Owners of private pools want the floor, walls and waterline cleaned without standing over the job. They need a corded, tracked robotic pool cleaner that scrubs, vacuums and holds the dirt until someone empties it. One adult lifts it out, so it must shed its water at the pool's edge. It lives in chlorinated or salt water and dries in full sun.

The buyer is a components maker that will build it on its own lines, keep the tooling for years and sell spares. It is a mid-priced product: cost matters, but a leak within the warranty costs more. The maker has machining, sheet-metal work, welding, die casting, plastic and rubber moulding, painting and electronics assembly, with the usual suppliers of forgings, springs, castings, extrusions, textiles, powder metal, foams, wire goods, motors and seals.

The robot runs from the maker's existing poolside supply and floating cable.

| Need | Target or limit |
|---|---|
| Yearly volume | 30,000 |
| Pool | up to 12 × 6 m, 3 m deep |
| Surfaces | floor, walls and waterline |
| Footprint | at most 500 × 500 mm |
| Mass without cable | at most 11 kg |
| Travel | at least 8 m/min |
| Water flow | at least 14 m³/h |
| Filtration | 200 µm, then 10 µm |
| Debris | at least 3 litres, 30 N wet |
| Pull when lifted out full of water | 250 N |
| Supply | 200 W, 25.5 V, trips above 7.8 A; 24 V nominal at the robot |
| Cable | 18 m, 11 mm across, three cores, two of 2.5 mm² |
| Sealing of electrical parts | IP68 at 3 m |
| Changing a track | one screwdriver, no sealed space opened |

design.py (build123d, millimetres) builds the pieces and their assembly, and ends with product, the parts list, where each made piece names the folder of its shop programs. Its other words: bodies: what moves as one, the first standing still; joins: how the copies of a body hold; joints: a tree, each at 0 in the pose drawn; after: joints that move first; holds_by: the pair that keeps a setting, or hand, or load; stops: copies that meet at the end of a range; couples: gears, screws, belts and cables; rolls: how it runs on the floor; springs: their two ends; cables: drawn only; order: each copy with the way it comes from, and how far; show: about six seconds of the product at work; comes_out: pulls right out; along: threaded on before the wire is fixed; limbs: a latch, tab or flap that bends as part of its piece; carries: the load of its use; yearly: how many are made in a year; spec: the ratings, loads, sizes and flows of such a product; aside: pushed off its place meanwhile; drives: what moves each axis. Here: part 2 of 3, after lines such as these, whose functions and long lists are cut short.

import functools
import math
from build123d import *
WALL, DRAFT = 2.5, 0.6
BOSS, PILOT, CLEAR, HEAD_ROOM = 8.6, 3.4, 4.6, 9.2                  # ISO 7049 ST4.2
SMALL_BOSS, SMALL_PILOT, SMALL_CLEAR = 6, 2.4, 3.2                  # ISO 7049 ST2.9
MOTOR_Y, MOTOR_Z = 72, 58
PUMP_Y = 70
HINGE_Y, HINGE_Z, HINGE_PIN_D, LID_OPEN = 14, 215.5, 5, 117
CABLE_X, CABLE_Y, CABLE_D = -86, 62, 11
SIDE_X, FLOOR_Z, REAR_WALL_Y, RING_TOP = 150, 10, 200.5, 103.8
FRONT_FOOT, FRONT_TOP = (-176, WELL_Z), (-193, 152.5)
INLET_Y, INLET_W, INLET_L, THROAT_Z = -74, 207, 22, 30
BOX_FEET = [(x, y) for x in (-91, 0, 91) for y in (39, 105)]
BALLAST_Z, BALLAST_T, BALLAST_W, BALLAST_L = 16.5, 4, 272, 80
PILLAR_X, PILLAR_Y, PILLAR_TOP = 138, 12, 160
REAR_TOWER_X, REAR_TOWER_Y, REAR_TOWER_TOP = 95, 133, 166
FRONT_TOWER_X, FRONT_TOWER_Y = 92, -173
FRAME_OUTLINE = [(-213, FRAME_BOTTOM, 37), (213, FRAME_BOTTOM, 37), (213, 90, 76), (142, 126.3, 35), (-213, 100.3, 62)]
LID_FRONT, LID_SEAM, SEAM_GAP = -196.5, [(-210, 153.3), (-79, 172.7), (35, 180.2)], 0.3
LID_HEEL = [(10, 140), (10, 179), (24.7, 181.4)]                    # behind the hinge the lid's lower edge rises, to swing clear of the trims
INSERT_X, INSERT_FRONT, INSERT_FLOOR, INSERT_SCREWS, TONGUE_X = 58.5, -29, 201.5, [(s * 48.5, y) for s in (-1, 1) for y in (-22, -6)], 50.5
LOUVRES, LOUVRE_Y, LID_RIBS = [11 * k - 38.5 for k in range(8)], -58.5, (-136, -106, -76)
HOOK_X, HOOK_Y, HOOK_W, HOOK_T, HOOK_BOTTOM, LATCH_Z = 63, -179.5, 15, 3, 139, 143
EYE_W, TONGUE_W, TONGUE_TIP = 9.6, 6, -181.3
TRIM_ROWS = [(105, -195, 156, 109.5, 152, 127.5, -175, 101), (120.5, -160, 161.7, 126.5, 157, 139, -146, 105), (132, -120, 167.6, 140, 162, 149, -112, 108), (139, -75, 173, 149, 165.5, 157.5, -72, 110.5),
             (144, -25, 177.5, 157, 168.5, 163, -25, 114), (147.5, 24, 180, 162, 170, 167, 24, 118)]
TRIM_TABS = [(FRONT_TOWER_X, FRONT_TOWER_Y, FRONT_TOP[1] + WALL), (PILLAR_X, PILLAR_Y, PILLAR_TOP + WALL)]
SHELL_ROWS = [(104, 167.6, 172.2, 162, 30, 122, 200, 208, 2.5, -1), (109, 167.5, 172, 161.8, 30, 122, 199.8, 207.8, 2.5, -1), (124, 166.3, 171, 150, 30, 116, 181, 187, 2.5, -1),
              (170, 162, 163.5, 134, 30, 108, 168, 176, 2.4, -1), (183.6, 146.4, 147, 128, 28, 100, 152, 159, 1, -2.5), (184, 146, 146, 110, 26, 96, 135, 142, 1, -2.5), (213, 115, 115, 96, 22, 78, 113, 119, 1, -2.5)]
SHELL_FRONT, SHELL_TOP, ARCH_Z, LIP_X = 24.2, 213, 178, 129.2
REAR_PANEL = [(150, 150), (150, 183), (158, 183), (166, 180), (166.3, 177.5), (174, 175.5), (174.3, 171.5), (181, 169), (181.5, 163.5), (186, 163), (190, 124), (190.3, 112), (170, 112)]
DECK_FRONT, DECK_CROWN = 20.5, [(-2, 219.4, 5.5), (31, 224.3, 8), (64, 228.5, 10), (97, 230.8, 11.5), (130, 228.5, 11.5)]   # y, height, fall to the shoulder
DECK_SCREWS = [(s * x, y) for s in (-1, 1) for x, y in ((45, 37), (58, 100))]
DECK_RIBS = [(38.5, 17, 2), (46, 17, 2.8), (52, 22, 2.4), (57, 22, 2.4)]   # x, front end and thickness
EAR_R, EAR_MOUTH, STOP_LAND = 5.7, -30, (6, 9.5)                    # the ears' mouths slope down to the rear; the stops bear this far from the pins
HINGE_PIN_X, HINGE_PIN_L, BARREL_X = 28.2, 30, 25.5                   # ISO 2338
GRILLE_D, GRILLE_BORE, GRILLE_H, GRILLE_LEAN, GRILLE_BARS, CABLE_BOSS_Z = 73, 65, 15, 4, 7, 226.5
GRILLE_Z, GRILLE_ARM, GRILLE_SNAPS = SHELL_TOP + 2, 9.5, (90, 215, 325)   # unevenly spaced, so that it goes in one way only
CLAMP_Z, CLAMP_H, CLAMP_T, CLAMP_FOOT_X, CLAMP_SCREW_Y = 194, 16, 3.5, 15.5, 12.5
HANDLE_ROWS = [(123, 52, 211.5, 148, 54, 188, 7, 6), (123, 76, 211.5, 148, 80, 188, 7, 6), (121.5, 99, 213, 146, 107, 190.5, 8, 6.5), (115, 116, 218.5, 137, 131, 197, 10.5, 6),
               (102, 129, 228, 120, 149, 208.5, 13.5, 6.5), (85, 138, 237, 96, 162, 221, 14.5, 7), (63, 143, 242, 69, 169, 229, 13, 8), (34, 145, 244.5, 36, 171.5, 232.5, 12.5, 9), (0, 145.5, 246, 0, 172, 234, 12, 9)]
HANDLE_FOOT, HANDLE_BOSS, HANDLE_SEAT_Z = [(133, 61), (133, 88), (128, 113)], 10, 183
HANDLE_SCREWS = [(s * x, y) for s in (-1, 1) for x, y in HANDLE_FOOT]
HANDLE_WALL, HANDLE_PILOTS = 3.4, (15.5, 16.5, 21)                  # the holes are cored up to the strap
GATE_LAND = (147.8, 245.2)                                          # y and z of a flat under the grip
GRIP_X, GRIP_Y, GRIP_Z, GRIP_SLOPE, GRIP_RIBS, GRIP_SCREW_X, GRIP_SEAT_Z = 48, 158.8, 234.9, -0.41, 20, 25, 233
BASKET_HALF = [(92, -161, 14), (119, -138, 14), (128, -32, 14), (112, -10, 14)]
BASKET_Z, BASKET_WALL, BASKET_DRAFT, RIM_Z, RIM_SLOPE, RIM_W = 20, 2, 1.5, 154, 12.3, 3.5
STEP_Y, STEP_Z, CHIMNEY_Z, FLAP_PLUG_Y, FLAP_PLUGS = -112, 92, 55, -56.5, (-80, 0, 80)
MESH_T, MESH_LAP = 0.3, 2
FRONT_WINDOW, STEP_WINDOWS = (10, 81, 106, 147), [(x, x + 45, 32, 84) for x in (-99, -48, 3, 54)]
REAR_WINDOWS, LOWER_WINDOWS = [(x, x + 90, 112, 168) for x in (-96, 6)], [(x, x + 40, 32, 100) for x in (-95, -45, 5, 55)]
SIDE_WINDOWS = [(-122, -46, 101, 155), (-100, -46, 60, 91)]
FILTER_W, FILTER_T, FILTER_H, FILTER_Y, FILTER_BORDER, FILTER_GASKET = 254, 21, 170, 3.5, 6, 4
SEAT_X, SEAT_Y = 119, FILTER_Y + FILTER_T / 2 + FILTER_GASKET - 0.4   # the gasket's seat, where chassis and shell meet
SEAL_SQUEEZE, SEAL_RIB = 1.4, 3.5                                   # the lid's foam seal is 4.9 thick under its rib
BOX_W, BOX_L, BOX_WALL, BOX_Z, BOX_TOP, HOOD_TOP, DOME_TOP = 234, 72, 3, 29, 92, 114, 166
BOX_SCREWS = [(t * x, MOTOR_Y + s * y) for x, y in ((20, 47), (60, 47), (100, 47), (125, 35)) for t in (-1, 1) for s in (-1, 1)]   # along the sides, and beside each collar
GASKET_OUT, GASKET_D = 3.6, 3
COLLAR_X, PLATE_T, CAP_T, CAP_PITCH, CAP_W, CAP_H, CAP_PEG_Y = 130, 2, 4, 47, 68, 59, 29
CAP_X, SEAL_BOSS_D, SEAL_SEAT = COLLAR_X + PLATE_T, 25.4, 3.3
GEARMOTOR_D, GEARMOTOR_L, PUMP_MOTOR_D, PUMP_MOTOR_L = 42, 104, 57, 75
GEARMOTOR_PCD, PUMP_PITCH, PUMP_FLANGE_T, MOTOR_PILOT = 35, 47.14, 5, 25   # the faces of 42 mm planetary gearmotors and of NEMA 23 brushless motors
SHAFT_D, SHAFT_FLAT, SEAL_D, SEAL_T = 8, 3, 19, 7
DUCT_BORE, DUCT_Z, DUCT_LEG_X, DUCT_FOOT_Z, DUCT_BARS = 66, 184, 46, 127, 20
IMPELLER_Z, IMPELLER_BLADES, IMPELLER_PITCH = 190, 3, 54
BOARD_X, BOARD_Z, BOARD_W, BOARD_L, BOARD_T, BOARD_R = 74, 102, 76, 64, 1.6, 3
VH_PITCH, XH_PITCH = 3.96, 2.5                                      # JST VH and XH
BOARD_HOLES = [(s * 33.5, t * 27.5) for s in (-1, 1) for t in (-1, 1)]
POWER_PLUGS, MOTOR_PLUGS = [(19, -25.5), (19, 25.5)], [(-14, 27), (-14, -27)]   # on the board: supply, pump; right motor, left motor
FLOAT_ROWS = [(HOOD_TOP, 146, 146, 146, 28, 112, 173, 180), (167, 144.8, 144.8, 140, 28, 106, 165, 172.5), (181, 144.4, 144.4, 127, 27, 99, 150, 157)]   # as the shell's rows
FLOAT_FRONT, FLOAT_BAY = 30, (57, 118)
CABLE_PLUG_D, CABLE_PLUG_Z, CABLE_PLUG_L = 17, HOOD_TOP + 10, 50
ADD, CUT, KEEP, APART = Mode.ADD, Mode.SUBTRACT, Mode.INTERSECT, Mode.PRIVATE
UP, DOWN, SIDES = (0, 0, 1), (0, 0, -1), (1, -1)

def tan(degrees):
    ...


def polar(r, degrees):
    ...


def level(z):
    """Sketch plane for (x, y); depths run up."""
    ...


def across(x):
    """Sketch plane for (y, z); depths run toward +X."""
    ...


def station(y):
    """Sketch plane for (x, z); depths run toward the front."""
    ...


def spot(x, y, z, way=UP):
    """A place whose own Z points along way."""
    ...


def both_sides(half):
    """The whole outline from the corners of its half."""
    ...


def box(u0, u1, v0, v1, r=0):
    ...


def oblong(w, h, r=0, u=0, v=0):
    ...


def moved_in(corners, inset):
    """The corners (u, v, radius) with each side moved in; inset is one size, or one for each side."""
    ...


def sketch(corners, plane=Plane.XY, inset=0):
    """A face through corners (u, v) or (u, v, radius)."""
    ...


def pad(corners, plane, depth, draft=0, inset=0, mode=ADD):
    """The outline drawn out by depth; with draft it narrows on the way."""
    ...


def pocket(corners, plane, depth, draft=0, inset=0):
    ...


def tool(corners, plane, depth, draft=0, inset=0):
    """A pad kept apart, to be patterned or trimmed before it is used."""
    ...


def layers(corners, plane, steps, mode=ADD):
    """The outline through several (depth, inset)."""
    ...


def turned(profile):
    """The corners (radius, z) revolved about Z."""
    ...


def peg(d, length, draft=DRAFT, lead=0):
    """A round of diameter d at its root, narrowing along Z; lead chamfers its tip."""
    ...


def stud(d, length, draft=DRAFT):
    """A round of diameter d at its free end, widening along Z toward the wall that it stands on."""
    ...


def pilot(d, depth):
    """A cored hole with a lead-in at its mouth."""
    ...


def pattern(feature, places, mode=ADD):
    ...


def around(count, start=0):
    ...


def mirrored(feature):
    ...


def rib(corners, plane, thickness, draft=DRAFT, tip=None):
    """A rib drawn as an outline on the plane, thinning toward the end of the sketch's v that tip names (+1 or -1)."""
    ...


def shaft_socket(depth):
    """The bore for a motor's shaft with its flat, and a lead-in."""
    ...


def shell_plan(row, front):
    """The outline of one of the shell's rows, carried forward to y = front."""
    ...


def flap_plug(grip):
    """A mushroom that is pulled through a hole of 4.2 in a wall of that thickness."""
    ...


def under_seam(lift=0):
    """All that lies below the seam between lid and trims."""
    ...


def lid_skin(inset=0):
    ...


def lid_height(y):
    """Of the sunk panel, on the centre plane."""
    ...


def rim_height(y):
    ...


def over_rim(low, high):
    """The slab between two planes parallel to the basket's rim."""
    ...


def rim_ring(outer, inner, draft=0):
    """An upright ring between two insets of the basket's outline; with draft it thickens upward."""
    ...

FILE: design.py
def louvre(width, depth, draft, height=8):
    """An upright block whose floor lies that deep under the lid's panel."""
    panel = Plane((0, LOUVRE_Y, lid_height(LOUVRE_Y)), x_dir=(1, 0, 0), z_dir=(0, -0.24, 1))
    return tool(oblong(width, width + 7.5, 0.6, v=LOUVRE_Y), level(196), 20, -draft) & tool(oblong(20, 30), panel.offset(-depth), height)


def hook_eyes():
    return [tool(oblong(EYE_W, 5.2, 0, s * HOOK_X, LATCH_Z + 2.5), station(HOOK_Y + 2.5), 25, -DRAFT) for s in SIDES]


@functools.cache
def make_lid():
    within = lid_skin(WALL / 2)
    with BuildPart() as lid:
        add(lid_skin())
        add(lid_skin(WALL + 0.1) & tool([(LID_FRONT + 2.2, 100), (40, 100), (40, 240), (LID_FRONT + 3.6, 240)], across(-200), 400), mode=CUT)
        pad([(LID_FRONT - 0.2, 140), *LID_HEEL, (24.3, 212), (19.8, 216.3), (HINGE_Y + 3, 221), (HINGE_Y + 2.8, 230), (LID_FRONT + 1, 230)], across(-200), 400, mode=KEEP)
        add(tool(box(22.6, 26, 170, 212), across(-200), 400) - lid_skin(0.8), mode=CUT)   # on the flanks the rear seam is a rebate that stands upright and doesn't lean
        add(under_seam(SEAM_GAP / 2), mode=CUT)
        pocket(box(-116, 116, DECK_FRONT - 0.7, 30), level(205), 20, -1)   # round the deck's corners
        # the seal's rib, stiffening ribs, and two hooks with eyes for the release
        add(rim_ring(2.1, 3.9, DRAFT) & over_rim(SEAL_RIB, 80) & within)
        add([rib(box(-112, 112, 165, 215), station(y), 1.2, tip=-1) & within - Pos(0, 0, -3) * lid_skin(WALL + 0.1) for y in LID_RIBS])   # shallow, so that the air slides under them
        add([rib([(-194, 158), (-160, 165), (-100, 182), (-31, 199.5), (-31, 220), (-194, 175)], across(x), 1.4, tip=-1) & within for x in (-31, 31)])
        add([rib(box(-194.5, -183, 158, 175), across(x), 1.4, tip=-1) & within for x in (-86, -56, 56, 86)])
        hook = tool(oblong(HOOK_W, HOOK_T, 0, HOOK_X, HOOK_Y), level(HOOK_BOTTOM), 35, -DRAFT, 0.2) - tool([(HOOK_Y - 0.5, HOOK_BOTTOM), (HOOK_Y + 2, HOOK_BOTTOM), (HOOK_Y + 2, HOOK_BOTTOM + 2.5)], across(50), 30)
        add([h & within for h in mirrored(hook)])
        add(hook_eyes(), mode=CUT)
        # the pocket for the blue insert, and the notch for the deck's tongue
        add(tool(box(-INSERT_X - 2.2, INSERT_X + 2.2, INSERT_FRONT - 2.2, HINGE_Y + 2), level(INSERT_FLOOR - WALL), 25, -DRAFT) & within)
        pocket(box(-INSERT_X, INSERT_X, INSERT_FRONT, 30), level(INSERT_FLOOR), 25, -DRAFT)
        pocket(box(-INSERT_X, INSERT_X, -2, 30), level(INSERT_FLOOR - WALL), WALL)
        pattern(peg(SMALL_CLEAR, WALL), [spot(x, y, INSERT_FLOOR, DOWN) for x, y in INSERT_SCREWS], CUT)
        # eight louvres behind the panel, whose slots let the air out from under the lid; three finger grooves on each flank, behind a line
        pattern(louvre(9.2, 4.6, 1.5, 2.8), [Pos(x, 0) for x in LOUVRES])
        pattern(louvre(6, 2.8, 1.5) + tool(oblong(4, 1.5, 0, 0, LOUVRE_Y + 5.6), level(196), 20, -1), [Pos(x, 0) for x in LOUVRES], CUT)
        grooves = [Pos(0, y) * tool(box(123.5, 137, -1.2, 1.2, 1), level(180), 30, -3) for y in (-15, -5, 5)] + [tool([(115, -28), (142, -23), (142, -20.6), (115, -25.6)], level(176), 36, -3)]
        add([g - lid_skin(0.8) for groove in grooves for g in mirrored(groove)], mode=CUT)
    return lid.part


@functools.cache
def make_lid_seal():
    """Extra soft sponge: 15 kPa as squeezed, or 12 N on each hook."""
    with BuildPart() as seal:
        add(rim_ring(-0.8, 6.8) & over_rim(-SEAL_SQUEEZE, SEAL_RIB + 2.9))
        add(rim_ring(2.25, 3.75) & over_rim(SEAL_RIB, 10), mode=CUT)
    return seal.part


def ear_back():
    """A plane through the hinge, square to it, whose U runs forward along the back of an ear."""
    run, fall = HINGE_Y - INSERT_FRONT, HINGE_Z - lid_height(INSERT_FRONT) + 0.4
    slope = math.degrees(math.atan2(fall, run) + math.asin(EAR_R / math.hypot(run, fall)))
    return Pos(0, HINGE_Y, HINGE_Z) * Rot(slope, 0, 0) * Plane.YZ.location * Rot(0, 180, 0)


def ear_mouths():
    """Each eye, and the mouth through which it snaps onto its pin, 0.3 tight. Neither the seal's push nor the stop's acts that way."""
    throat, plane = HINGE_PIN_D / 2 - 0.15, Plane((TONGUE_X, HINGE_Y, HINGE_Z), x_dir=(0, *polar(1, EAR_MOUTH)), z_dir=(1, 0, 0))
    mouth = tool([(0, -throat), (1.6, -throat), (3, -throat - 0.8), (3, -6), (9, -6), (9, throat + 2), (1.6, throat), (0, throat)], plane, 40)
    return mirrored(mouth + plane.location * peg(HINGE_PIN_D + 0.1, 40, 0))


@functools.cache
def make_hinge_insert():
    """The blue ribbed insert; its two hollow ears are the lid's half of the hinge, and their backs stop the open lid on two lands of the deck."""
    edge, front, top, inner = INSERT_X - 0.2, INSERT_FRONT + 0.2, lid_height(INSERT_FRONT) - 1.2, TONGUE_X + 0.3
    ridges = [corner for k in range(3) for corner in ((front + 3 + 8.5 * k, top + 0.6 * k), (front + 5.5 + 8.5 * k, top + 2.2 + 0.6 * k, 1), (front + 9.5 + 8.5 * k, top + 0.6 * k + 0.6))]
    back = lambda u, v: tuple((ear_back() * Pos(u, v)).position)[1:]
    nose = [(HINGE_Y - 5, HINGE_Z - 4.2), (HINGE_Y + EAR_R, HINGE_Z - 4.2), (HINGE_Y + EAR_R, back(-7.1, EAR_R)[1], EAR_R)]
    with BuildPart() as insert:
        pad([(front, INSERT_FLOOR), (front + 0.2, top), *ridges, (1.2, top + 1.8), (1.3, top - 0.6), (front + 2.2, top - 2.2), (front + 2, INSERT_FLOOR)], across(-inner - 1), 2 * inner + 2)
        ear = tool([(front, INSERT_FLOOR), (-2, INSERT_FLOOR), *nose, (front + 0.2, top + 0.8)], across(inner - 1), edge - inner + 1)
        add(mirrored(ear & tool([(inner, INSERT_FLOOR), (inner + 1, INSERT_FLOOR), (inner + 1, top - 0.4), (inner - 0.15, top - 0.4)], station(1.3), 40)))   # under the plate the ears' draft runs the other way
        add(mirrored(ear & tool([(inner, INSERT_FLOOR), (edge, INSERT_FLOOR), (edge - 0.22, 222), (inner + 0.22, 222)], station(25), 60)))
        seats = [spot(x, y, INSERT_FLOOR) for x, y in INSERT_SCREWS]
        pattern(stud(SMALL_BOSS, top - INSERT_FLOOR - 0.5), seats)
        pattern(pilot(SMALL_PILOT, 7.6), seats, CUT)
        hollow = tool([(front + 2.2, INSERT_FLOOR), (HINGE_Y - 5, INSERT_FLOOR), back(4.9, EAR_R - 2.8), (front + 2.4, top - 1.6)], across(inner), edge - inner)
        add(mirrored(hollow & tool([(inner + 2.2, INSERT_FLOOR), (edge - 2.6, INSERT_FLOOR), (edge - 2.82, 222), (inner + 2.42, 222)], station(25), 60)) + ear_mouths(), mode=CUT)
    return insert.part


# ================================================================ lid release
def front_wall_y(z):
    return FRONT_FOOT[0] + (FRONT_TOP[0] - FRONT_FOOT[0]) * (z - FRONT_FOOT[1]) / (FRONT_TOP[1] - FRONT_FOOT[1])


SPRING_Y, SPRING_L, SPRING_Z = -187, 21.5, LATCH_Z + 5.7


@functools.cache
def make_release():
    """Ribbed button, spring trough and a wide cross bar with two bevelled, pointed tongues; a post on each passes the lid's pull on to the latch cover."""
    top, bar = FRONT_TOP[1] - 0.3, HOOK_Y + 3.5
    with BuildPart() as release:
        steps = [LATCH_Z + (top - LATCH_Z) * k / 3 for k in range(4)]
        face = [corner for low, high in zip(steps, steps[1:]) for corner in ((front_wall_y(low) - 0.3, low), (front_wall_y(low) - 0.4, high))]
        pad(face + [(front_wall_y(top) + 2.8, top), (front_wall_y(LATCH_Z) + 2.8, LATCH_Z)], across(-17.3), 34.6)
        pad(both_sides([(17, -187.7), (17, -186.9), (22, -186.9), (22, -184), (HOOK_X - 12, -184), (HOOK_X - 9, bar), (HOOK_X + 4, bar), (HOOK_X + 4, bar + 5.8)]), level(LATCH_Z), 2.4)
        add([rib(box(-188.5, bar + 5.8, LATCH_Z, top), across(s * 4.6), 1.6, tip=1) for s in SIDES])
        pad(box(-4.6, 4.6, -189, SPRING_Y), level(LATCH_Z), top - LATCH_Z)
        pad(box(-HOOK_X - 4, HOOK_X + 4, bar + 3.4, bar + 5.8), level(LATCH_Z + 2.4), 4, 1)
        pocket(box(-3.8, 3.8, SPRING_Y, bar + 6), level(LATCH_Z + 2.2), 10, -DRAFT)
        tongue = tool([(TONGUE_TIP, LATCH_Z), (bar + 4, LATCH_Z), (bar + 4, LATCH_Z + 4.2), (TONGUE_TIP + 4.2, LATCH_Z + 4.2), (TONGUE_TIP, LATCH_Z + 0.7)], across(-TONGUE_W), 2 * TONGUE_W)
        tongue &= tool(both_sides([(TONGUE_W / 2 - 1, TONGUE_TIP), (TONGUE_W / 2, TONGUE_TIP + 1.5), (TONGUE_W / 2, bar + 4)]), level(LATCH_Z), 5)
        pattern(tongue, [Pos(s * HOOK_X, 0) for s in SIDES])
        add(mirrored(tool(box(HOOK_X - 1.6, HOOK_X + 1.6, bar - 0.8, bar + 5.7), level(LATCH_Z + 4), top - LATCH_Z - 4, 1)))
    return release.part


@functools.cache
def make_release_spring():
    with BuildPart() as spring:
        add(turned(box(2.7, 3.4, 0, SPRING_L)))
    return spring.part


@functools.cache
def make_latch_cover():
    back = SPRING_Y + SPRING_L
    with BuildPart() as cover:
        pad(both_sides([(97, FRONT_TOP[0] - 0.6, 2), (101, back + WALL, 3)]), level(FRONT_TOP[1]), WALL, 1)
        pad(box(-97, 97, back, back + WALL), level(FRONT_TOP[1]), -9, DRAFT)
        add(mirrored(tool(box(5.6, 7.2, -183, -173), level(FRONT_TOP[1]), -6.5, DRAFT)))   # guides for the release
        pad(box(-92, 92, LID_FRONT + 3.3, LID_FRONT + 4.8), level(FRONT_TOP[1] + WALL), 2.6, 1)   # laps behind the lid's lip
        add(mirrored(tool(oblong(HOOK_W + 2, 10.8, 1, HOOK_X, HOOK_Y - 3.1), level(FRONT_TOP[1]), WALL, -5)), mode=CUT)
        # a shallow scoop between the slots, and a notch beside each
        pocket(both_sides([(36, -184), (44, back + WALL + 3)]), level(FRONT_TOP[1] + WALL), -0.8, 65)
        add(mirrored(tool(oblong(2.4, 7, 0, HOOK_X - 14, HOOK_Y - 3), level(FRONT_TOP[1] + WALL), -0.8, 5)), mode=CUT)
        pattern(stud(CLEAR, WALL), [spot(s * FRONT_TOWER_X, FRONT_TOWER_Y, FRONT_TOP[1]) for s in SIDES], CUT)
    return cover.part


# ================================================================ trims
def trim_section(row):
    """The sketch plane of a station, and the outer face's corners on it; they run on past both edges."""
    top_x, top_y, top_z, crease_x, crease_z, foot_x, foot_y, foot_z = row
    rise = Vector(0, top_y - foot_y, top_z - foot_z)
    lean = tan(1.5 * DRAFT)                                         # draft on both ends
    plane = Plane((0, foot_y - lean * crease_x, foot_z), x_dir=(1, lean, 0), z_dir=Vector(1, lean, 0).cross(rise))
    top, crease, foot = Vector(top_x, rise.length), Vector(crease_x, rise.length * (crease_z - foot_z) / rise.Z), Vector(foot_x, 0)
    belly = (crease + foot) / 2 + Vector(0.6 + (foot_x - crease_x) / 7, 0)
    over, under = top + (top - crease).normalized() * 6, foot + (foot - belly).normalized() * 8
    return plane, [(over.X, over.Y), (crease.X, crease.Y), (belly.X, belly.Y, 90), (under.X, under.Y)]


@functools.cache
def trim_skin(inset=0):
    sections = []
    for row in TRIM_ROWS:
        plane, face = trim_section(row)
        sections.append(sketch(face + [(70, face[-1][1]), (70, face[0][1])], plane, [inset] * 3 + [-inset] * 3))
    with BuildPart() as skin:
        loft(sections)
    return skin.part


@functools.cache
def make_right_trim():
    within, (plane, face) = trim_skin(WALL / 2), trim_section(TRIM_ROWS[0])
    with BuildPart() as trim:
        add(trim_skin())
        add(trim_skin(WALL), mode=CUT)
        nose = moved_in(face + [(70, face[-1][1]), (70, face[0][1])], [5.5, 5.5, 5.5, 0, 0, 0])[:4]
        add(tool(nose + [(175, nose[-1][1]), (175, nose[0][1])], plane, -2.2) & within)
        add(under_seam(-SEAM_GAP / 2), mode=KEEP)
        pocket(FRAME_OUTLINE, across(100), 80, inset=-0.3)
        for x, y, z in TRIM_TABS:
            plan = tool([(x - 6, y - 6, 4), (x + 32, y - 8), (x + 32, y + 9), (x - 6, y + 6, 4)], level(z - 1), 4)
            add(plan & tool([(x - 6, z), (x + 15, z), (x + 32, z - 0.3), (x + 32, z + 2.53), (x - 6, z + 2.13)], station(y + 10), 20) & within)
            add(spot(x, y, z) * peg(CLEAR, WALL), mode=CUT)
    return trim.part


@functools.cache
def make_left_trim():
    with BuildPart() as trim:
        add(make_right_trim().mirror(Plane.YZ))
    return trim.part


# ================================================================ shell and deck
@functools.cache
def shell_skin(share=0):
    """The shell's outer face, or the one at that share of the way through its wall."""
    sections = []
    for row in SHELL_ROWS:
        z, *_, inset, drop = row
        sections.append(sketch(shell_plan(row, SHELL_FRONT + (z - SHELL_ROWS[0][0]) * tan(DRAFT)), level(z + drop * share), [inset * share] * 6 + [WALL * share]))
    with BuildPart() as skin:
        loft(sections, ruled=True)
        add(tool(REAR_PANEL, across(-60), 120, inset=WALL * share * 0.9) & tool(both_sides([(58 - WALL * share, 110), (50 - WALL * share, 190)]), station(210), 70))
    return skin.part


def shell_arch():
    """The part of the front wall under the two ears and the filter's shelf."""
    return [(154.2, 100), (151, PILLAR_TOP), (LIP_X + 2.6, PILLAR_TOP), (LIP_X + 1.6, ARCH_Z)]


def frame_room_in_shell():
    return mirrored(tool(FRAME_OUTLINE, across(SIDE_X - WALL), 40, inset=-0.3))


def clamp_feet(rise, way=UP):
    return [spot(CABLE_X + s * CLAMP_FOOT_X, CABLE_Y, CLAMP_Z + rise, way) for s in SIDES]


@functools.cache
def make_cable_clamp():
    """One of two like halves, on the cable's axis. Screwed shut, its two ribs bite 1 mm into the jacket, and the foot passes pull and twist to the shell."""
    # under the shell's top plate
    r, outward = CABLE_D / 2, (1, 0, 0)
    pilot_at, clear_at = [spot(0, s * CLAMP_SCREW_Y, CLAMP_H / 2, outward) for s in SIDES]
    with BuildPart() as half:
        pad(oblong(2 * CLAMP_SCREW_Y + 12, CLAMP_H, 3, v=CLAMP_H / 2), across(0), CLAMP_T, 1)
        add(peg(CABLE_D + 6.6, CLAMP_H, 0) & tool(oblong(30, CLAMP_H, v=CLAMP_H / 2), across(0), 12, 1))
        pad(box(-6.5, 6.5, 0, 3), across(0), CLAMP_FOOT_X + 5, DRAFT)
        add(pilot_at * peg(BOSS, 10.5))
        add([pilot_at * pilot(PILOT, 10.5), clear_at * peg(CLEAR, CLAMP_T)], mode=CUT)
        bore = [corner for z in (4.5, CLAMP_H - 4.5) for corner in ((r, z - 1.5), (r - 1, z - 0.4), (r - 1, z + 0.4), (r, z + 1.5))]
        add(turned([(0, 0), (r, 0), *bore, (r, CLAMP_H), (0, CLAMP_H)]), mode=CUT)
        pocket([(CLAMP_FOOT_X + 6, -2.4), (CLAMP_FOOT_X + 6, 2.4), (CLAMP_FOOT_X - 2.3, 2.3, 2.2), (CLAMP_FOOT_X - 2.3, -2.3, 2.2)], level(0), 3)
    return half.part


@functools.cache
def make_shell():
    within, plate = shell_skin(0.5), SHELL_TOP - WALL
    with BuildPart() as shell:
        add(shell_skin())
        add(shell_skin(1), mode=CUT)
        pocket(both_sides(shell_arch()), station(SHELL_FRONT + 4.5), 6)
        # a shelf and two lips seat the fine filter's gasket, and two cheeks join them to the walls
        foot, face = SHELL_ROWS[0][0], SEAT_Y - 0.8
        pad(box(-LIP_X - 1.6, LIP_X + 1.6, face, SHELL_FRONT + 2), level(ARCH_Z), WALL, 1)
        add(mirrored(rib([(face + 0.8, foot), (SHELL_FRONT + 2.2, foot), (SHELL_FRONT + 3, ARCH_Z), (face, ARCH_Z)], across(LIP_X), 1.5, tip=-1)))
        add(mirrored(rib([(SEAT_X, foot), (LIP_X, foot), (LIP_X, ARCH_Z), (SEAT_X - 0.8, ARCH_Z)], station(SEAT_Y + 0.7), 1.4, tip=-1)))
        cheek = [(SHELL_FRONT + 0.95, foot), (SHELL_FRONT + 2.35, foot), (SHELL_FRONT + 3.15, ARCH_Z), (SHELL_FRONT + 0.15, ARCH_Z)]
        add(mirrored(tool(shell_arch() + [(LIP_X, ARCH_Z), (LIP_X + 0.6, 100)], station(30), 10) & tool(cheek, across(100), 60)))
        add(frame_room_in_shell(), mode=CUT)
        # ears on the pillars, bosses on the rear towers, cups for the handle
        add(mirrored(tool([(PILLAR_X - 5.8, PILLAR_Y - 7, 5), (PILLAR_X + 7, PILLAR_Y - 7, 5), (PILLAR_X + 12, SHELL_FRONT + 2), (PILLAR_X - 5.8, SHELL_FRONT + 2)], level(PILLAR_TOP), WALL)))
        pattern(stud(CLEAR, WALL), [spot(s * PILLAR_X, PILLAR_Y, PILLAR_TOP) for s in SIDES], CUT)
        towers = [spot(s * REAR_TOWER_X, REAR_TOWER_Y, REAR_TOWER_TOP) for s in SIDES]
        add([place * stud(BOSS, 22) & within for place in towers])
        pattern(pilot(PILOT, 15.5), towers, CUT)
        cups = [spot(x, y, HANDLE_SEAT_Z - WALL) for x, y in HANDLE_SCREWS]
        add([place * stud(HANDLE_BOSS + 2 * WALL, 26) & within for place in cups])
        pattern(peg(CLEAR, WALL + 1) + Pos(0, 0, WALL) * stud(HANDLE_BOSS + 0.3, 24, 1), cups, CUT)
        add([seam - Pos(0, 0, -0.8) * shell_skin() for seam in mirrored(tool(box(117, 161, 51, 52), level(165), 50))], mode=CUT)   # a seam line past each of the handle's roots
        # top plate: duct, the cable's plug, the deck's screws, and bosses for the cable clamp
        add([spot(0, PUMP_Y, plate) * peg(DUCT_BORE + 6, WALL, 3), spot(CABLE_X, CABLE_Y, plate) * peg(CABLE_PLUG_D + 2, WALL, 3)], mode=CUT)
        pattern(stud(BOSS, plate - CLAMP_Z - 3), clamp_feet(3))
        pattern(pilot(PILOT, plate - CLAMP_Z - 3), clamp_feet(3), CUT)
        pattern(peg(SMALL_CLEAR, WALL), [spot(x, y, plate) for x, y in DECK_SCREWS], CUT)
    return shell.part


@functools.cache
def deck_skin(inset=0):
    plans = [[(115, DECK_FRONT), (115, 96, 22), (78, 113, 40), (46, 118.5, 60)], [(94, DECK_FRONT + 0.3), (94, 93, 22), (72, 111, 30), (46, 117, 60)]]
    crown = []
    for y, height, fall in DECK_CROWN:
        left, top, right = (-130, height - inset - fall * 1.4), (0, height - inset), (130, height - inset - fall * 1.4)
        crown.append(station(y) * Face(Wire([Edge.make_three_point_arc(left, top, right), *Wire.make_polygon([right, (130, 190), (-130, 190), left], close=False).edges()])))
    with BuildPart() as skin:
        loft([sketch(both_sides(plan), level(z - inset * 0.4), inset) for plan, z in zip(plans, (SHELL_TOP, SHELL_TOP + 20))], ruled=True)
        pad(box(-TONGUE_X, TONGUE_X, 2, DECK_FRONT + 4, 1.5), level(HINGE_Z - 5 - inset), 20, DRAFT, inset * 1.4)
        loft(crown, mode=KEEP)
    return skin.part


def barb_pockets():
    """One for each of the grille's barbs, and one for the mark of its gate."""
    return [spot(0, PUMP_Y, SHELL_TOP) * Rot(0, 0, a) * tool(box(DUCT_BORE / 2, GRILLE_D / 2 + 1, -3.6, 3.6), level(0), GRILLE_Z + 2.3 - SHELL_TOP, DRAFT) for a in (0, *GRILLE_SNAPS)]


@functools.cache
def make_deck():
    within = deck_skin(WALL / 2)
    with BuildPart() as deck:
        add(deck_skin())
        add(deck_skin(WALL), mode=CUT)
        pocket(box(-TONGUE_X - 1, TONGUE_X + 1, DECK_FRONT - 0.5, DECK_FRONT + 6), level(SHELL_TOP), -5)
        # ribs from the hinge and from the lid's stops to the front screws
        add([rib([(y, SHELL_TOP), (49, SHELL_TOP), (58, 232), (y, 232)], across(s * x), thickness, tip=-1) & within for s in SIDES for x, y, thickness in DECK_RIBS])
        add([rib(box(s * DECK_RIBS[0][0], s * DECK_RIBS[-1][0], SHELL_TOP, 232), station(DECK_SCREWS[0][1]), 2, tip=-1) & within for s in SIDES])
        # two lands on which the backs of the open lid's ears lie flat
        opened = Pos(0, HINGE_Y, HINGE_Z) * Rot(-LID_OPEN, 0, 0) * Pos(0, -HINGE_Y, -HINGE_Z) * ear_back()
        low, high = [tuple((opened * Pos(u, EAR_R)).position)[1:] for u in STOP_LAND]
        lands = lambda corners: mirrored(tool(corners, across(TONGUE_X + 0.2), INSERT_X - TONGUE_X - 0.2))
        add(lands([(high[0], low[1] - 1), (high[0] + 14, high[1] - 3), (high[0] + 14, high[1] - 1.5), (high[0] + 1.5, high[1]), high, low]))
        add(lands([(DECK_FRONT - 0.1, HINGE_Z - 1), low, high, (DECK_FRONT - 0.1, high[1])]), mode=CUT)
        # round boss for the strain relief, in a ring; collar for the grille, with a ledge and pockets for its barbs
        cable = spot(CABLE_X, CABLE_Y, CABLE_BOSS_Z)
        boss = cable * turned([(0, 0), (17.5, 0), (18.5, -1.8), (25.5, -8), (25.5, -10), (0, -10)])
        add(boss - within)
        add(spot(CABLE_X + 3, CABLE_Y, SHELL_TOP + 3) * turned(box(25.5, 26.5, 0, 14)) - deck_skin(0.5) - Pos(0, 0, -0.5) * boss, mode=CUT)
        add(cable * turned([(0, 1), (10.2, 1), (10.25, -3), (15.5, -3), (22.5, -9.2), (22.6, -12), (0, -12)]), mode=CUT)
        add(spot(0, PUMP_Y, SHELL_TOP) * stud(GRILLE_D + 4.5, 22) & within)
        add([spot(0, PUMP_Y, GRILLE_Z) * stud(GRILLE_D, 20), spot(0, PUMP_Y, SHELL_TOP) * stud(DUCT_BORE + 1.5, 3), *barb_pockets()], mode=CUT)
        seats = [spot(x, y, SHELL_TOP) for x, y in DECK_SCREWS]
        add([place * stud(SMALL_BOSS, 20) & within for place in seats])
        pattern(pilot(SMALL_PILOT, 7.8), seats, CUT)
        # notch and backing ribs for the rear accent; barrels for the hinge pins
        pocket(both_sides([(40, SHELL_TOP - 1), (39.5, SHELL_TOP + 10)]), station(120), 6)
        add([rib(box(x - 4, x + 4, SHELL_TOP + 1, 232), station(112.1), 1.4, tip=-1) & within for x in (-30, 30)])
        add([barrel & within for barrel in mirrored(tool(box(BARREL_X, TONGUE_X - 0.5, HINGE_Y - 5, HINGE_Y + 5), level(HINGE_Z - 5), 12, -DRAFT))])
        pattern(peg(HINGE_PIN_D + 0.15, 23, 0), [spot(s * (HINGE_PIN_X - 0.3), HINGE_Y, HINGE_Z, (s, 0, 0)) for s in SIDES], CUT)
    return deck.part


@functools.cache
def make_rear_accent():
    with BuildPart() as accent:
        pad(box(-43, 43, SHELL_TOP, SHELL_TOP + 11), station(113.1), -1.9, 1)
        pad(both_sides([(39.7, SHELL_TOP), (39.3, SHELL_TOP + 9.8)]), station(115), -2.4, 1)
        pattern(tool(oblong(76, 2, 0.9), station(117.4), -1.2, 10), [Pos(0, 0, SHELL_TOP + z) for z in (1.8, 4.9, 8)])
    return accent.part

@functools.cache
def make_grille():
    """Origin on the pump's axis, at its lower edge. It snaps in from above, and is pulled out with a hook to clear the impeller."""
    r = GRILLE_D / 2 - 0.2
    with BuildPart() as grille:
        add(turned([(GRILLE_BORE / 2 + 0.9, 0), (r - 0.4, 0), (r, 0.5), (r - 0.2, 20), (GRILLE_BORE / 2 + 0.6, 20)]))
        bars = [rib(box(-36, 36, 8, 20), station(8.2 * (k - GRILLE_BARS // 2)), 1.5, tip=-1) for k in range(GRILLE_BARS)]
        for s in SIDES:
            bars.append(Pos(-s * 26, 0, 8) * turned([(41.5, 0), (43, 0), (43.15, 12), (41.35, 12)]) & tool(box(0, s * 30, -40, 40), level(0), 30))
        add([bar & peg(GRILLE_D - 3, 30, 0) for bar in bars])
        # three arms with barbs of 0.5, ramped both ways: they let go at a pull of 35 N, and the jet lifts with 3
        snaps = [Rot(0, 0, a) for a in GRILLE_SNAPS]
        pattern(tool(box(30, 40, -4.3, 4.3), level(0), GRILLE_ARM, DRAFT) - tool(box(r - 1.3, 41, -3, 3), level(0), GRILLE_ARM, -DRAFT), snaps, CUT)
        pattern(turned([(r - 1, 0), (r, 0), (r + 0.7, 1.2), (r + 0.7, 1.6), (r - 0.1, 2.3), (r - 1, 2.3)]) & tool(box(30, 40, -3, 3), level(0), 3), snaps)
        pocket([(-45, GRILLE_H - 45 * tan(GRILLE_LEAN)), (45, GRILLE_H + 45 * tan(GRILLE_LEAN)), (45, 30), (-45, 30)], across(-45), 90)
    return grille.part


# ================================================================ handle
def handle_stations(inset=0):
    """From root to root: the sketch plane, the strap's width, and the heights and depths of its two edges."""
    rows = HANDLE_ROWS + [(-r[0], r[1], r[2], -r[3], *r[4:]) for r in reversed(HANDLE_ROWS[:-1])]
    for k, (ax, ay, az, bx, by, bz, front, back) in enumerate(rows):
        span, (end, lean) = Vector(bx - ax, by - ay, 0), (inset, tan(1)) if k in (0, len(rows) - 1) else (0, 0)
        yield Plane((ax, ay + end - lean * bz, 0), x_dir=span, z_dir=span.cross(Vector(0, lean, 1))), span.length, az, bz, front, back


@functools.cache
def handle_skin(inset=0, below=0):
    """The arch, solid; below carries its sides on past their lower edges."""
    sections = []
    for plane, w, az, bz, front, back in handle_stations(inset):
        corners = [(-0.04 * (front + below), az - front - below), (0, az, 2), (w / 2, (az + bz) / 2 + 0.9, 40), (w, bz, 3), (w + 0.04 * (back + below), bz - back - below)]
        sections.append(sketch(corners, plane, [inset] * 4 + [0]))
    with BuildPart() as skin:
        loft(sections)
    return skin.part


def handle_webs():
    """Upright, from boss to boss and from the last one to a point under the arch."""
    webs = []
    for a, b, foot in ((*HANDLE_FOOT[1:], HANDLE_SEAT_Z), (HANDLE_FOOT[-1], (112, 141), 211)):
        run = Vector(*b) - Vector(*a)
        webs.append(rib([(0, HANDLE_SEAT_Z), (run.length, foot), (run.length, 230), (0, 230)], Plane(a, x_dir=run, z_dir=run.cross(Vector(UP))), 2.4, tip=-1))
    return webs


@functools.cache
def make_handle():
    with BuildPart() as handle:
        add(handle_skin())
        add(handle_skin(HANDLE_WALL, 3), mode=CUT)
        # a web ties the rear bosses of each foot together and runs on up the arch
        under_strap = handle_skin(HANDLE_WALL / 2, 25)
        add([both & under_strap for web in handle_webs() for both in mirrored(web)])
        add(Pos(0, 0, 0.2) * shell_skin(), mode=CUT)
        seats = [spot(x, y, HANDLE_SEAT_Z) for x, y in HANDLE_SCREWS]
        add([place * stud(HANDLE_BOSS, 30) & under_strap for place in seats])
        add([place * pilot(PILOT, depth) for place, depth in zip(seats, 2 * HANDLE_PILOTS)], mode=CUT)
        add(spot(0, *GATE_LAND, DOWN) * stud(3.4, 2, 3))
        pattern(stud(SMALL_BOSS + 0.6, 12), [spot(s * GRIP_SCREW_X, GRIP_Y, GRIP_SEAT_Z) for s in SIDES], CUT)
    return handle.part


def grip_section(x, corners, hand=1):
    """Corners given from the middle of the strap, sheared to its slope and carried along its arch."""
    sag = (x / GRIP_X) ** 2
    return sketch([(GRIP_Y - sag + u, GRIP_Z - 3.1 * sag + hand * v + GRIP_SLOPE * u, *r) for u, v, *r in corners], across(x))


def grip_length(hand):
    """What lies between the grip's two drafted ends."""
    return tool(oblong(2 * GRIP_X + 0.8, 60, v=GRIP_Y), level(GRIP_Z - hand * 25), hand * 50, DRAFT)


def grip_half(hand):
    steps = [(GRIP_X + 1) * (k / 3 - 1) for k in range(7)]
    half = lambda w, h: [(-w, 0), (0.3 - w, h, 6 if hand > 0 else 9), (0, h + 0.8, 60), (w - 0.3, h, 9 if hand > 0 else 6), (w, 0)]
    loft([grip_section(x, half(18.6, 10), hand) for x in steps])
    if hand > 0:
        ridge = lambda x: loft([grip_section(x + dx, [(-12, 8.5), (-10.5, 11.2), (9.5, 11.2), (11, 8.5)] if high else [(-12, 8.5), (-10.5, 9), (9.5, 9), (11, 8.5)]) for dx, high in ((-1.5, 0), (-0.4, 1), (0.4, 1), (1.5, 0))], ruled=True, mode=APART)
        add([ridge((2 * k + 1 - GRIP_RIBS) * (GRIP_X - 4) / GRIP_RIBS) for k in range(GRIP_RIBS)])
    loft([grip_section(x * 1.02, [(-14.7, -1), (-14.4, 6.9), (0, 6.9), (14.4, 5.6), (14.7, -1)], hand) for x in steps], mode=CUT)
    add(grip_length(hand), mode=KEEP)


@functools.cache
def make_upper_grip():
    with BuildPart() as grip:
        grip_half(1)
        seats = [spot(s * GRIP_SCREW_X, GRIP_Y, GRIP_SEAT_Z) for s in SIDES]
        pattern(stud(SMALL_BOSS, 9.2), seats)
        pattern(pilot(SMALL_PILOT, 8.2), seats, CUT)
    return grip.part


@functools.cache
def make_lower_grip():
    with BuildPart() as grip:
        grip_half(-1)
        seats = [spot(s * GRIP_SCREW_X, GRIP_Y, GRIP_SEAT_Z, DOWN) for s in SIDES]
        add([place * stud(10, 14) - grip_floor() for place in seats])
        pattern(peg(SMALL_CLEAR, 3) + Pos(0, 0, 2) * stud(6.2, 15), seats, CUT)
    return grip.part


def grip_floor():
    """What lies under the middle of the lower grip's wall."""
    return tool([(GRIP_Y + u, GRIP_Z - v + GRIP_SLOPE * u) for u, v in ((-10, 9.3), (10, 9.3), (10, 25), (-10, 25))], across(-GRIP_X), 2 * GRIP_X)


# ================================================================ basket and filters
def basket_inset(z):
    return RIM_W + (187 - z) * tan(BASKET_DRAFT)


def basket_body(wall=0):
    """The basket, solid; with wall, the room inside. Its front steps back over the brush well."""
    step = [(-175, STEP_Z + 12), (STEP_Y, STEP_Z, 4), (STEP_Y + STEP_Z * tan(BASKET_DRAFT), 0), (-175, 0)]
    body = tool(both_sides(BASKET_HALF), level(230), BASKET_Z + wall - 230, BASKET_DRAFT, basket_inset(230) + wall)
    return body - tool(step, across(-150), 300, inset=-wall)


def basket_wall(a, b, inset):
    """The inner face of the wall from a to b; U runs along it, V up, and the normal points out."""
    along = (Vector(*b) - Vector(*a)).normalized()
    out = along.cross(Vector(UP))
    start = Vector(*a) - along * (a[0] / along.X if abs(along.X) > 0.5 else a[1] / along.Y)
    return Plane(start - out * inset, x_dir=along, z_dir=out - Vector(UP) * tan(BASKET_DRAFT))


def basket_walls():
    inset, front, rear = basket_inset(0) + BASKET_WALL, BASKET_HALF[0][1], BASKET_HALF[-1][1]
    return {"front": basket_wall((0, front), (1, front), inset), "rear": basket_wall((1, rear), (0, rear), inset),
            "step": basket_wall((0, STEP_Y), (1, STEP_Y), STEP_Z * tan(BASKET_DRAFT) + BASKET_WALL), "side": basket_wall(BASKET_HALF[1][:2], BASKET_HALF[2][:2], inset)}


def basket_windows():
    """Windows and screw holes, by the way that they open."""
    (bar_front, bar_rear), hole = crossbar_screws(), Pos(0, 0, -3) * stud(SMALL_CLEAR, 22)
    front = mirrored(tool(box(*FRONT_WINDOW, 4), station(-150), 25, -1)) + [tool(box(*w, 4), station(STEP_Y + 6), 69, -1) for w in STEP_WINDOWS]
    rear = [tool(box(*w, 4), station(-22), -25, -1) for w in REAR_WINDOWS + LOWER_WINDOWS]
    side = [tool(box(*w, 4), across(110.5), 30, -1) for w in SIDE_WINDOWS]
    return {(0, -1, 0): front + [bar_front * hole], (0, 1, 0): rear + [bar_rear * hole],
            (1, 0, 0): side, (-1, 0, 0): [w.mirror(Plane.YZ) for w in side]}


def crossbar_screws():
    """Under the heads, on the front and the rear wall."""
    ends = [(BASKET_HALF[0][1], -1), (BASKET_HALF[-1][1], 1)]
    return [spot(0, y - way * basket_inset(z := rim_height(y - 9 * way) - 7), z, (0, way, 0)) for y, way in ends]


def chimney(wall=0):
    """The hollow that slips over the chassis' throat."""
    return tool(box(-107.4, 107.4, INLET_Y - 14.3, INLET_Y + 22, 3), level(BASKET_Z), CHIMNEY_Z - BASKET_Z - BASKET_WALL + wall, DRAFT, -wall)


@functools.cache
def make_basket():
    """Moulded over its cloths, which lie on the core."""
    with BuildPart() as basket:
        add(basket_body())
        add(tool(both_sides(BASKET_HALF), level(140), 60) & over_rim(-2.5, 0))
        front = FILTER_Y - FILTER_T / 2 - 0.3                       # two ribs keep the fine filter on its seat
        add([rib([(-16.5, 140), (front - 0.2, 174), (front, 190), (-16.5, 190)], across(s * 102), 1.4, tip=-1) for s in SIDES])
        add(basket_body(BASKET_WALL), mode=CUT)
        add(over_rim(0, 90), mode=CUT)
        add([window for group in basket_windows().values() for window in group], mode=CUT)
        add(cloths(), mode=CUT)
        add(chimney(BASKET_WALL))
        add(chimney(), mode=CUT)
        pocket(oblong(INLET_W - 2, INLET_L, 2, v=INLET_Y), level(CHIMNEY_Z), -BASKET_WALL, 3)
        pattern(peg(4.2, BASKET_WALL), [spot(x, FLAP_PLUG_Y, CHIMNEY_Z, DOWN) for x in FLAP_PLUGS], CUT)
    return basket.part


@functools.cache
def make_crossbar():
    front, rear = BASKET_HALF[0][1], BASKET_HALF[-1][1]
    channel = lambda wall: [(-7.5 + wall, -11), (-7.2 + wall, -1 - wall, 5 - wall), (7.2 - wall, -1 - wall, 5 - wall), (7.5 - wall, -11)]
    bar = lambda corners, y0, y1: loft([sketch([(u, v + rim_height(y), *r) for u, v, *r in corners], station(y)) for y in (y0, y1)], ruled=True, mode=APART)
    with BuildPart() as crossbar:
        add(bar(channel(0), front, rear))
        add(bar(channel(2), front, rear) & tool(box(-20, 20, front + 8.5, rear - 7.2), level(140), 50, DRAFT), mode=CUT)
        add([tool(oblong(5.8, 24, v=screw.position.Y), level(screw.position.Z - 2.9), 12, -DRAFT) & bar(channel(1), front, rear) for screw in crossbar_screws()])
        add(basket_body(BASKET_WALL + 0.05), mode=KEEP)
        pattern(Rot(180, 0, 0) * Pos(0, 0, 1.9) * pilot(SMALL_PILOT, 8.3), crossbar_screws(), CUT)
    return crossbar.part


@functools.cache
def make_inlet_flap():
    """Lifts with the flow, and keeps the debris in when the pump stops."""
    with BuildPart() as flap:
        pad(box(-107, 107, INLET_Y - 15 - FLAP_PLUG_Y, 4.5, 3), level(0), 1.5)
        pattern(flap_plug(BASKET_WALL), [spot(x, 0, 0, DOWN) for x in FLAP_PLUGS])
    return flap.part


def mesh_outline(windows):
    """The cloth over a group of windows."""
    u0, u1, v0, v1 = (pick(w[k] for w in windows) + way * MESH_LAP for k, pick, way in ((0, min, -1), (1, max, 1), (2, min, -1), (3, max, 1)))
    return box(u0, u1, v0, v1, 3)


def side_mesh_outline():
    (a0, a1, b0, b1), (c0, _, d0, _) = SIDE_WINDOWS
    return moved_in([(c0, d0, 1), (a1, d0, 1), (a1, b1, 1), (a0, b1, 1), (a0, b0, 1), (c0, b0, 5)], -MESH_LAP)


def mesh(outline):
    with BuildPart() as cloth:
        pad(outline, level(0), MESH_T)
    return cloth.part


def make_front_mesh():
    return mesh(mesh_outline([FRONT_WINDOW]))


def make_step_mesh():
    return mesh(mesh_outline(STEP_WINDOWS))


def make_rear_mesh():
    return mesh(mesh_outline(REAR_WINDOWS[:1]))


def make_lower_mesh():
    return mesh(mesh_outline(LOWER_WINDOWS[:1]))


def make_side_mesh():
    return mesh(side_mesh_outline())


def mesh_places():
    """Flush with the inside of the basket's walls."""
    walls = basket_walls()
    side, row = walls["side"], lambda windows: [walls["rear"].location * Pos(w[0] - windows[0][0], 0) for w in windows]
    other = Plane((-side.origin.X, side.origin.Y, 0), x_dir=(-side.x_dir.X, side.x_dir.Y, 0), z_dir=(side.z_dir.X, -side.z_dir.Y, -side.z_dir.Z))
    return {"front": [walls["front"].location, walls["front"].offset(MESH_T).location * Rot(0, 180, 0)], "step": walls["step"].location,
            "rear": row(REAR_WINDOWS), "lower": row(LOWER_WINDOWS), "side": [side.location, other.offset(-MESH_T).location]}


def cloths():
    places = mesh_places()
    outlines = [(place, mesh_outline([FRONT_WINDOW])) for place in places["front"]] + [(place, side_mesh_outline()) for place in places["side"]]
    outlines += [(places["step"], mesh_outline(STEP_WINDOWS))] + [(places["rear"][0], mesh_outline([w])) for w in REAR_WINDOWS + LOWER_WINDOWS]
    return [place * tool(outline, level(0), MESH_T) for place, outline in outlines]


@functools.cache
def make_fine_filter():
    pleats, w = 24, FILTER_W / 2 - FILTER_BORDER
    zigzag = [(w * (k / pleats - 1), (FILTER_T / 2 - 1.5) * (-1) ** k) for k in range(2 * pleats + 1)]
    with BuildPart() as cartridge:
        pad(oblong(FILTER_W, FILTER_T), level(0), FILTER_H)
        pocket(box(-w, w, FILTER_BORDER, FILTER_H - FILTER_BORDER), station(FILTER_T), 2 * FILTER_T)
        pad([(u, v - 0.8) for u, v in zigzag] + [(u, v + 0.8) for u, v in reversed(zigzag)], level(FILTER_BORDER), FILTER_H - 2 * FILTER_BORDER)
    return cartridge.part


@functools.cache
def make_filter_gasket():
    """Soft foam on the back of the panel's frame; the pump's suction presses it home."""
    outline = oblong(FILTER_W, FILTER_H, v=FILTER_H / 2)
    with BuildPart() as gasket:
        pad(outline, station(FILTER_T / 2), -FILTER_GASKET, inset=0.5)
        pocket(outline, station(FILTER_T / 2), -FILTER_GASKET, inset=FILTER_BORDER)
    return gasket.part


# ================================================================ motor unit
def box_outline():
    return oblong(BOX_W, BOX_L, 10, v=MOTOR_Y)


def box_flange():
    return oblong(BOX_W + 26, BOX_L + 32, 14, v=MOTOR_Y)


def box_room():
    return tool(box_outline(), level(BOX_TOP), BOX_Z + BOX_WALL - BOX_TOP, DRAFT)


def square(pitch):
    return [Pos(s * pitch / 2, t * pitch / 2) for s in SIDES for t in SIDES]


def motor_screws():
    return [place * Pos(GEARMOTOR_PCD / 2, 0) for place in around(4)]


def cap_pegs():
    return [Pos(s * CAP_PEG_Y, 0) for s in SIDES]


@functools.cache
def make_motor_box():
    foot = BALLAST_Z + BALLAST_T
    with BuildPart() as tub:
        pad(box_outline(), level(BOX_TOP), BOX_Z - BOX_TOP, DRAFT, -BOX_WALL)
        pad(box_flange(), level(BOX_TOP), -4.2, 1)
        pattern(peg(BOSS, 12), [spot(x, y, BOX_TOP, DOWN) for x, y in BOX_SCREWS])
        pattern(stud(BOSS, BOX_Z - foot + 1), [spot(x, y, foot) for x, y in BOX_FEET])
        add(mirrored(tool([(119, BOX_TOP - 4.5), (BOX_W / 2 + 12.8, BOX_TOP - 4.2), (119, BOX_TOP - 4)], station(MOTOR_Y + 29.5), 59)))
        ends = [spot(s * COLLAR_X, MOTOR_Y, MOTOR_Z, (-s, 0, 0)) for s in SIDES]
        bosses, r = [end * place for end in ends for place in square(CAP_PITCH)], GEARMOTOR_D / 2
        pattern(stud(GEARMOTOR_D + 9, 12), ends)
        pattern(stud(BOSS, 12), bosses)
        add(box_room(), mode=CUT)
        pattern(peg(BOSS - 1, 1.5, 20), [spot(x, y, BOX_Z + BOX_WALL - 0.01) for x, y in BOX_FEET])
        # bores that carry the gearmotors, each with a step for an O-ring 42 x 2 against the motor's plate
        pattern(turned([(0, 0), (r + 2.75, 0), (r + 2.7, 1.5), (r + 0.7, 1.5), (r + 0.28, 2), (r + 0.14, 14.5), (0, 14.5)]), ends, CUT)
        pattern(pilot(PILOT, 10.8), bosses, CUT)
        pattern(pilot(PILOT, 12), [spot(x, y, BOX_TOP, DOWN) for x, y in BOX_SCREWS], CUT)
        pattern(pilot(PILOT, 10.5), [spot(x, y, foot) for x, y in BOX_FEET], CUT)
        add(tool(box_outline(), level(BOX_TOP), -2.3, 1, -GASKET_OUT - 1.95) - tool(box_outline(), level(BOX_TOP), -2.3, -1, 1.95 - GASKET_OUT), mode=CUT)
    return tub.part


@functools.cache
def make_box_gasket():
    with BuildPart() as gasket:
        path = sketch(oblong(BOX_W, BOX_L, 10), inset=-GASKET_OUT).outer_wire()
        with BuildSketch(Plane(path @ 0, z_dir=path % 0)):
            Circle(GASKET_D / 2)
        sweep(path=path)
    return gasket.part


def seal_boss(root, floor):
    """A boss from root up for two lip seals 8 x 19 x 7 in tandem, with grease between them; the first stands at floor."""
    top = floor + 2 * SEAL_T + 0.5
    add(spot(0, 0, top, DOWN) * turned([(0, 0), (SEAL_BOSS_D / 2 - 0.4, 0), (SEAL_BOSS_D / 2, 0.4), (SEAL_BOSS_D / 2 + 0.14, top - root), (0, top - root)]))
    add(turned([(0, 0), (5.5, 0), (5.5, floor), (SEAL_D / 2 - 0.12, floor), (SEAL_D / 2, top - 0.5), (SEAL_D / 2 + 0.4, top), (0, top)]), mode=CUT)


@functools.cache
def make_motor_plate():
    """The gearmotor is screwed to it inside both O-rings, steel on steel, and passes its heat through it to the water."""
    with BuildPart() as plate:
        with BuildSketch():
            RectangleRounded(CAP_W, CAP_H, 6)
            for d, places in plate_holes():
                with Locations(places):
                    Circle(d / 2, mode=CUT)
        extrude(amount=PLATE_T)
    return plate.part


def plate_holes():
    return [(MOTOR_PILOT + 0.1, [Pos(0, 0)]), (4.3, motor_screws()), (CLEAR, square(CAP_PITCH)), (4.1, cap_pegs())]


@functools.cache
def make_end_cap():
    """Covers the motor's screws and carries the shaft's seals; two pegs centre it on the motor's plate."""
    with BuildPart() as cap:
        pad(oblong(CAP_W, CAP_H, 6), level(0), CAP_T, 1)
        add(turned([(0, CAP_T), (25.5, CAP_T), (24, CAP_T + 2), (0, CAP_T + 2)]))
        seal_boss(CAP_T, SEAL_SEAT)
        add(turned([(0, 0), (21.9, 0), (21.8, 3.5), (12.9, 3.5), (12.7, 0.5), (0, 0.5)]), mode=CUT)
        add(turned([(23, 0), (25.75, 0), (25.7, 1.5), (23.05, 1.5)]), mode=CUT)   # for an O-ring 46 x 2
        pattern(Rot(180, 0, 0) * peg(4, PLATE_T, lead=0.4), cap_pegs())
        pattern(peg(CLEAR, CAP_T), square(CAP_PITCH), CUT)
    return cap.part


@functools.cache
def make_box_lid():
    face, tower = DOME_TOP - CAP_T, oblong(PUMP_MOTOR_D + 1.6, PUMP_MOTOR_D + 1.6, 5)
    with BuildPart() as dome:
        layers(tower, level(0), [(0, -BOX_WALL), (CAP_T - 2, 0.1 - BOX_WALL), (CAP_T, 2 - BOX_WALL)])
        seal_boss(CAP_T, CAP_T + 0.5)
        add(pilot(MOTOR_PILOT + 0.15, 2.2), mode=CUT)
        pattern(Pos(0, 0, CAP_T - 1) * peg(BOSS, 11.5), square(PUMP_PITCH))   # blind bosses: the motor is screwed on from the dry side
        pattern(pilot(PILOT, 12), square(PUMP_PITCH), CUT)
    with BuildPart() as lid:
        pad(box_flange(), level(BOX_TOP), 3.6, 1)
        pad(box_outline(), level(BOX_TOP), HOOD_TOP - BOX_TOP, DRAFT, -0.9)
        pad(box_outline(), level(BOX_TOP), -3, 5, 0.2)
        add(Pos(0, PUMP_Y) * tool(tower, level(face), HOOD_TOP - face, -DRAFT, -BOX_WALL))
        pocket(box_outline(), level(BOX_TOP - 3), HOOD_TOP - BOX_WALL - BOX_TOP + 3, DRAFT, 2)
        add(Pos(0, PUMP_Y) * tool(tower, level(face), HOOD_TOP - BOX_WALL - face, -DRAFT), mode=CUT)
        add(Pos(0, PUMP_Y, face) * dome.part)
        pattern(peg(CLEAR, 3.6), [spot(x, y, BOX_TOP) for x, y in BOX_SCREWS], CUT)
        add(spot(CABLE_X, CABLE_Y, HOOD_TOP, DOWN) * (stud(20.4, BOX_WALL) + peg(23.8, 1.15)), mode=CUT)   # for the M20 socket and its O-ring 20 x 1.5
        # bosses for the duct and the board
        legs = [spot(s * DUCT_LEG_X, PUMP_Y, DUCT_FOOT_Z, DOWN) for s in SIDES]
        pattern(stud(BOSS, DUCT_FOOT_Z - HOOD_TOP), legs)
        pattern(pilot(PILOT, DUCT_FOOT_Z - HOOD_TOP), legs, CUT)
        seats = [spot(BOARD_X + x, MOTOR_Y + y, BOARD_Z) for x, y in BOARD_HOLES]
        pattern(stud(SMALL_BOSS, HOOD_TOP - BOX_WALL - BOARD_Z), seats)
        pattern(pilot(SMALL_PILOT, 9), seats, CUT)
    return lid.part


def blade_section(r, thickness, reach=1, floor=None):
    """Flat across the blade at that radius; a left-hand screw, so that turning anticlockwise lifts the water."""
    rise = 6 * reach
    run = rise * 2 * math.pi * r / IMPELLER_PITCH
    lower = [(run, 8 - rise - thickness / 2), (-run, 8 + rise - thickness / 2)] if floor is None else [(run, floor), (-run, floor)]
    return sketch([(-run, 8 + rise + thickness / 2), (run, 8 - rise + thickness / 2), *lower], across(r))


def under_blade(reach):
    return loft([blade_section(r, 0, reach, -1) for r in (4, DUCT_BORE / 2 + 4)], ruled=True, mode=APART)


@functools.cache
def make_impeller():
    blade = loft([blade_section(5.5, 3), blade_section(DUCT_BORE / 2, 2)], ruled=True, mode=APART) & peg(DUCT_BORE - 2, 20, 0)
    with BuildPart() as impeller:
        add(peg(14.8, 14 + WALL, lead=0.8))
        pattern(stud(14.9, 15) & under_blade(1.06), around(IMPELLER_BLADES))   # under each blade the hub's draft runs the other way
        pattern(blade, around(IMPELLER_BLADES))
        add(shaft_socket(14), mode=CUT)
        add(Pos(0, 0, 14) * peg(4.3, WALL), mode=CUT)
    return impeller.part


@functools.cache
def make_duct():
    """Origin on the pump's axis, at the mouth of the bell."""
    r, height, leg = DUCT_BORE / 2, SHELL_TOP - 0.5 - DUCT_Z, DUCT_Z - DUCT_FOOT_Z
    legs = [spot(s * DUCT_LEG_X, 0, 0, DOWN) for s in SIDES]
    with BuildPart() as duct:
        pad(oblong(2 * DUCT_LEG_X + 20, 22, 10), level(0), WALL, 1)
        add(turned([(0, 0), (r + 6, 0), (r + 5.9, 2), (r + 2.7, 5.5), (r + 2.4, height - 0.6), (r + 1.9, height), (0, height)]))
        pattern(peg(HEAD_ROOM + 5.8, leg + 1.5, 0.85), legs)
        pattern(tool(box(r + 4.1, r + 5.8, -1.2, 1.2), level(0), DOME_TOP + 1 - DUCT_Z, DRAFT), [bar for k, bar in enumerate(around(DUCT_BARS, 180 / DUCT_BARS)) if k % 5 != 2])   # finger guard, with the dome's four bosses
        add(turned([(0, 0), (r + 4, 0), (r + 0.4, 3, 5), (r, height), (0, height)]), mode=CUT)
        pattern(Pos(0, 0, -WALL) * peg(HEAD_ROOM + 1.2, leg) + peg(CLEAR, leg + 1, 0) + Pos(0, 0, leg) * stud(BOSS + 0.3, 2, 10), legs, CUT)
    return duct.part


@functools.cache
def make_float():
    """Shut in between the motor unit and the shell's shoulders, round the pump: 1.9 litres, high up, so that the robot sinks upright."""
    top = FLOAT_ROWS[-1][0]
    height = top - HOOD_TOP
    with BuildPart() as block:
        loft([sketch(shell_plan(row, FLOAT_FRONT + (row[0] - HOOD_TOP) * tan(1.3)), level(row[0])) for row in FLOAT_ROWS], ruled=True)
        pocket(box(-FLOAT_BAY[0], FLOAT_BAY[0], -20, FLOAT_BAY[1], 25), level(HOOD_TOP), height, -1.3)
        pocket(box(CABLE_X - 15, CABLE_X + 15, 0, CABLE_Y + 15, 14), level(HOOD_TOP), height, -1.3)   # open to the front, where a hand guides the cable's plug
        pattern(stud(16.4, height, 1.3), [spot(s * REAR_TOWER_X, REAR_TOWER_Y, HOOD_TOP) for s in SIDES], CUT)
        pattern(peg(17, 4.5, 5), [spot(x, y, top, DOWN) for x, y in HANDLE_SCREWS], CUT)
    return block.part


@functools.cache
def make_board():
    with BuildPart() as board:
        with BuildSketch():
            RectangleRounded(BOARD_W, BOARD_L, BOARD_R)
            with Locations(BOARD_HOLES):
                Circle(SMALL_CLEAR / 2, mode=CUT)
            with Locations(POWER_PLUGS), GridLocations(VH_PITCH, 0, 3, 1):
                Circle(0.85, mode=CUT)
        extrude(amount=BOARD_T)
    return board.part


# ================================================================ bought parts
@functools.cache
def make_screw(d, length, head_d, head_h, point):
    with BuildPart() as screw:
        add(turned([(0, -length), (d / 2 - (0.4 * d if point > 1 else point), -length), (d / 2, point - length), (d / 2, 0), (head_d / 2, 0), (head_d / 2, head_h * 0.55), (head_d * 0.32, head_h), (0, head_h)]))
        pattern(tool(oblong(head_d * 0.5, d * 0.22), level(head_h), -head_h * 0.5), around(2, 45)[:1] + around(2, 135)[:1], CUT)
    return screw.part


@functools.cache
def make_washer():
    with BuildPart() as washer:
        add(turned(box(2.15, 4.5, 0, 0.8)))
    return washer.part


@functools.cache
def make_pin(d, length):
    with BuildPart() as pin:
        add(turned([(0, 0), (0.4 * d, 0), (d / 2, d / 10), (d / 2, length - d / 10), (0.4 * d, length), (0, length)]))
    return pin.part
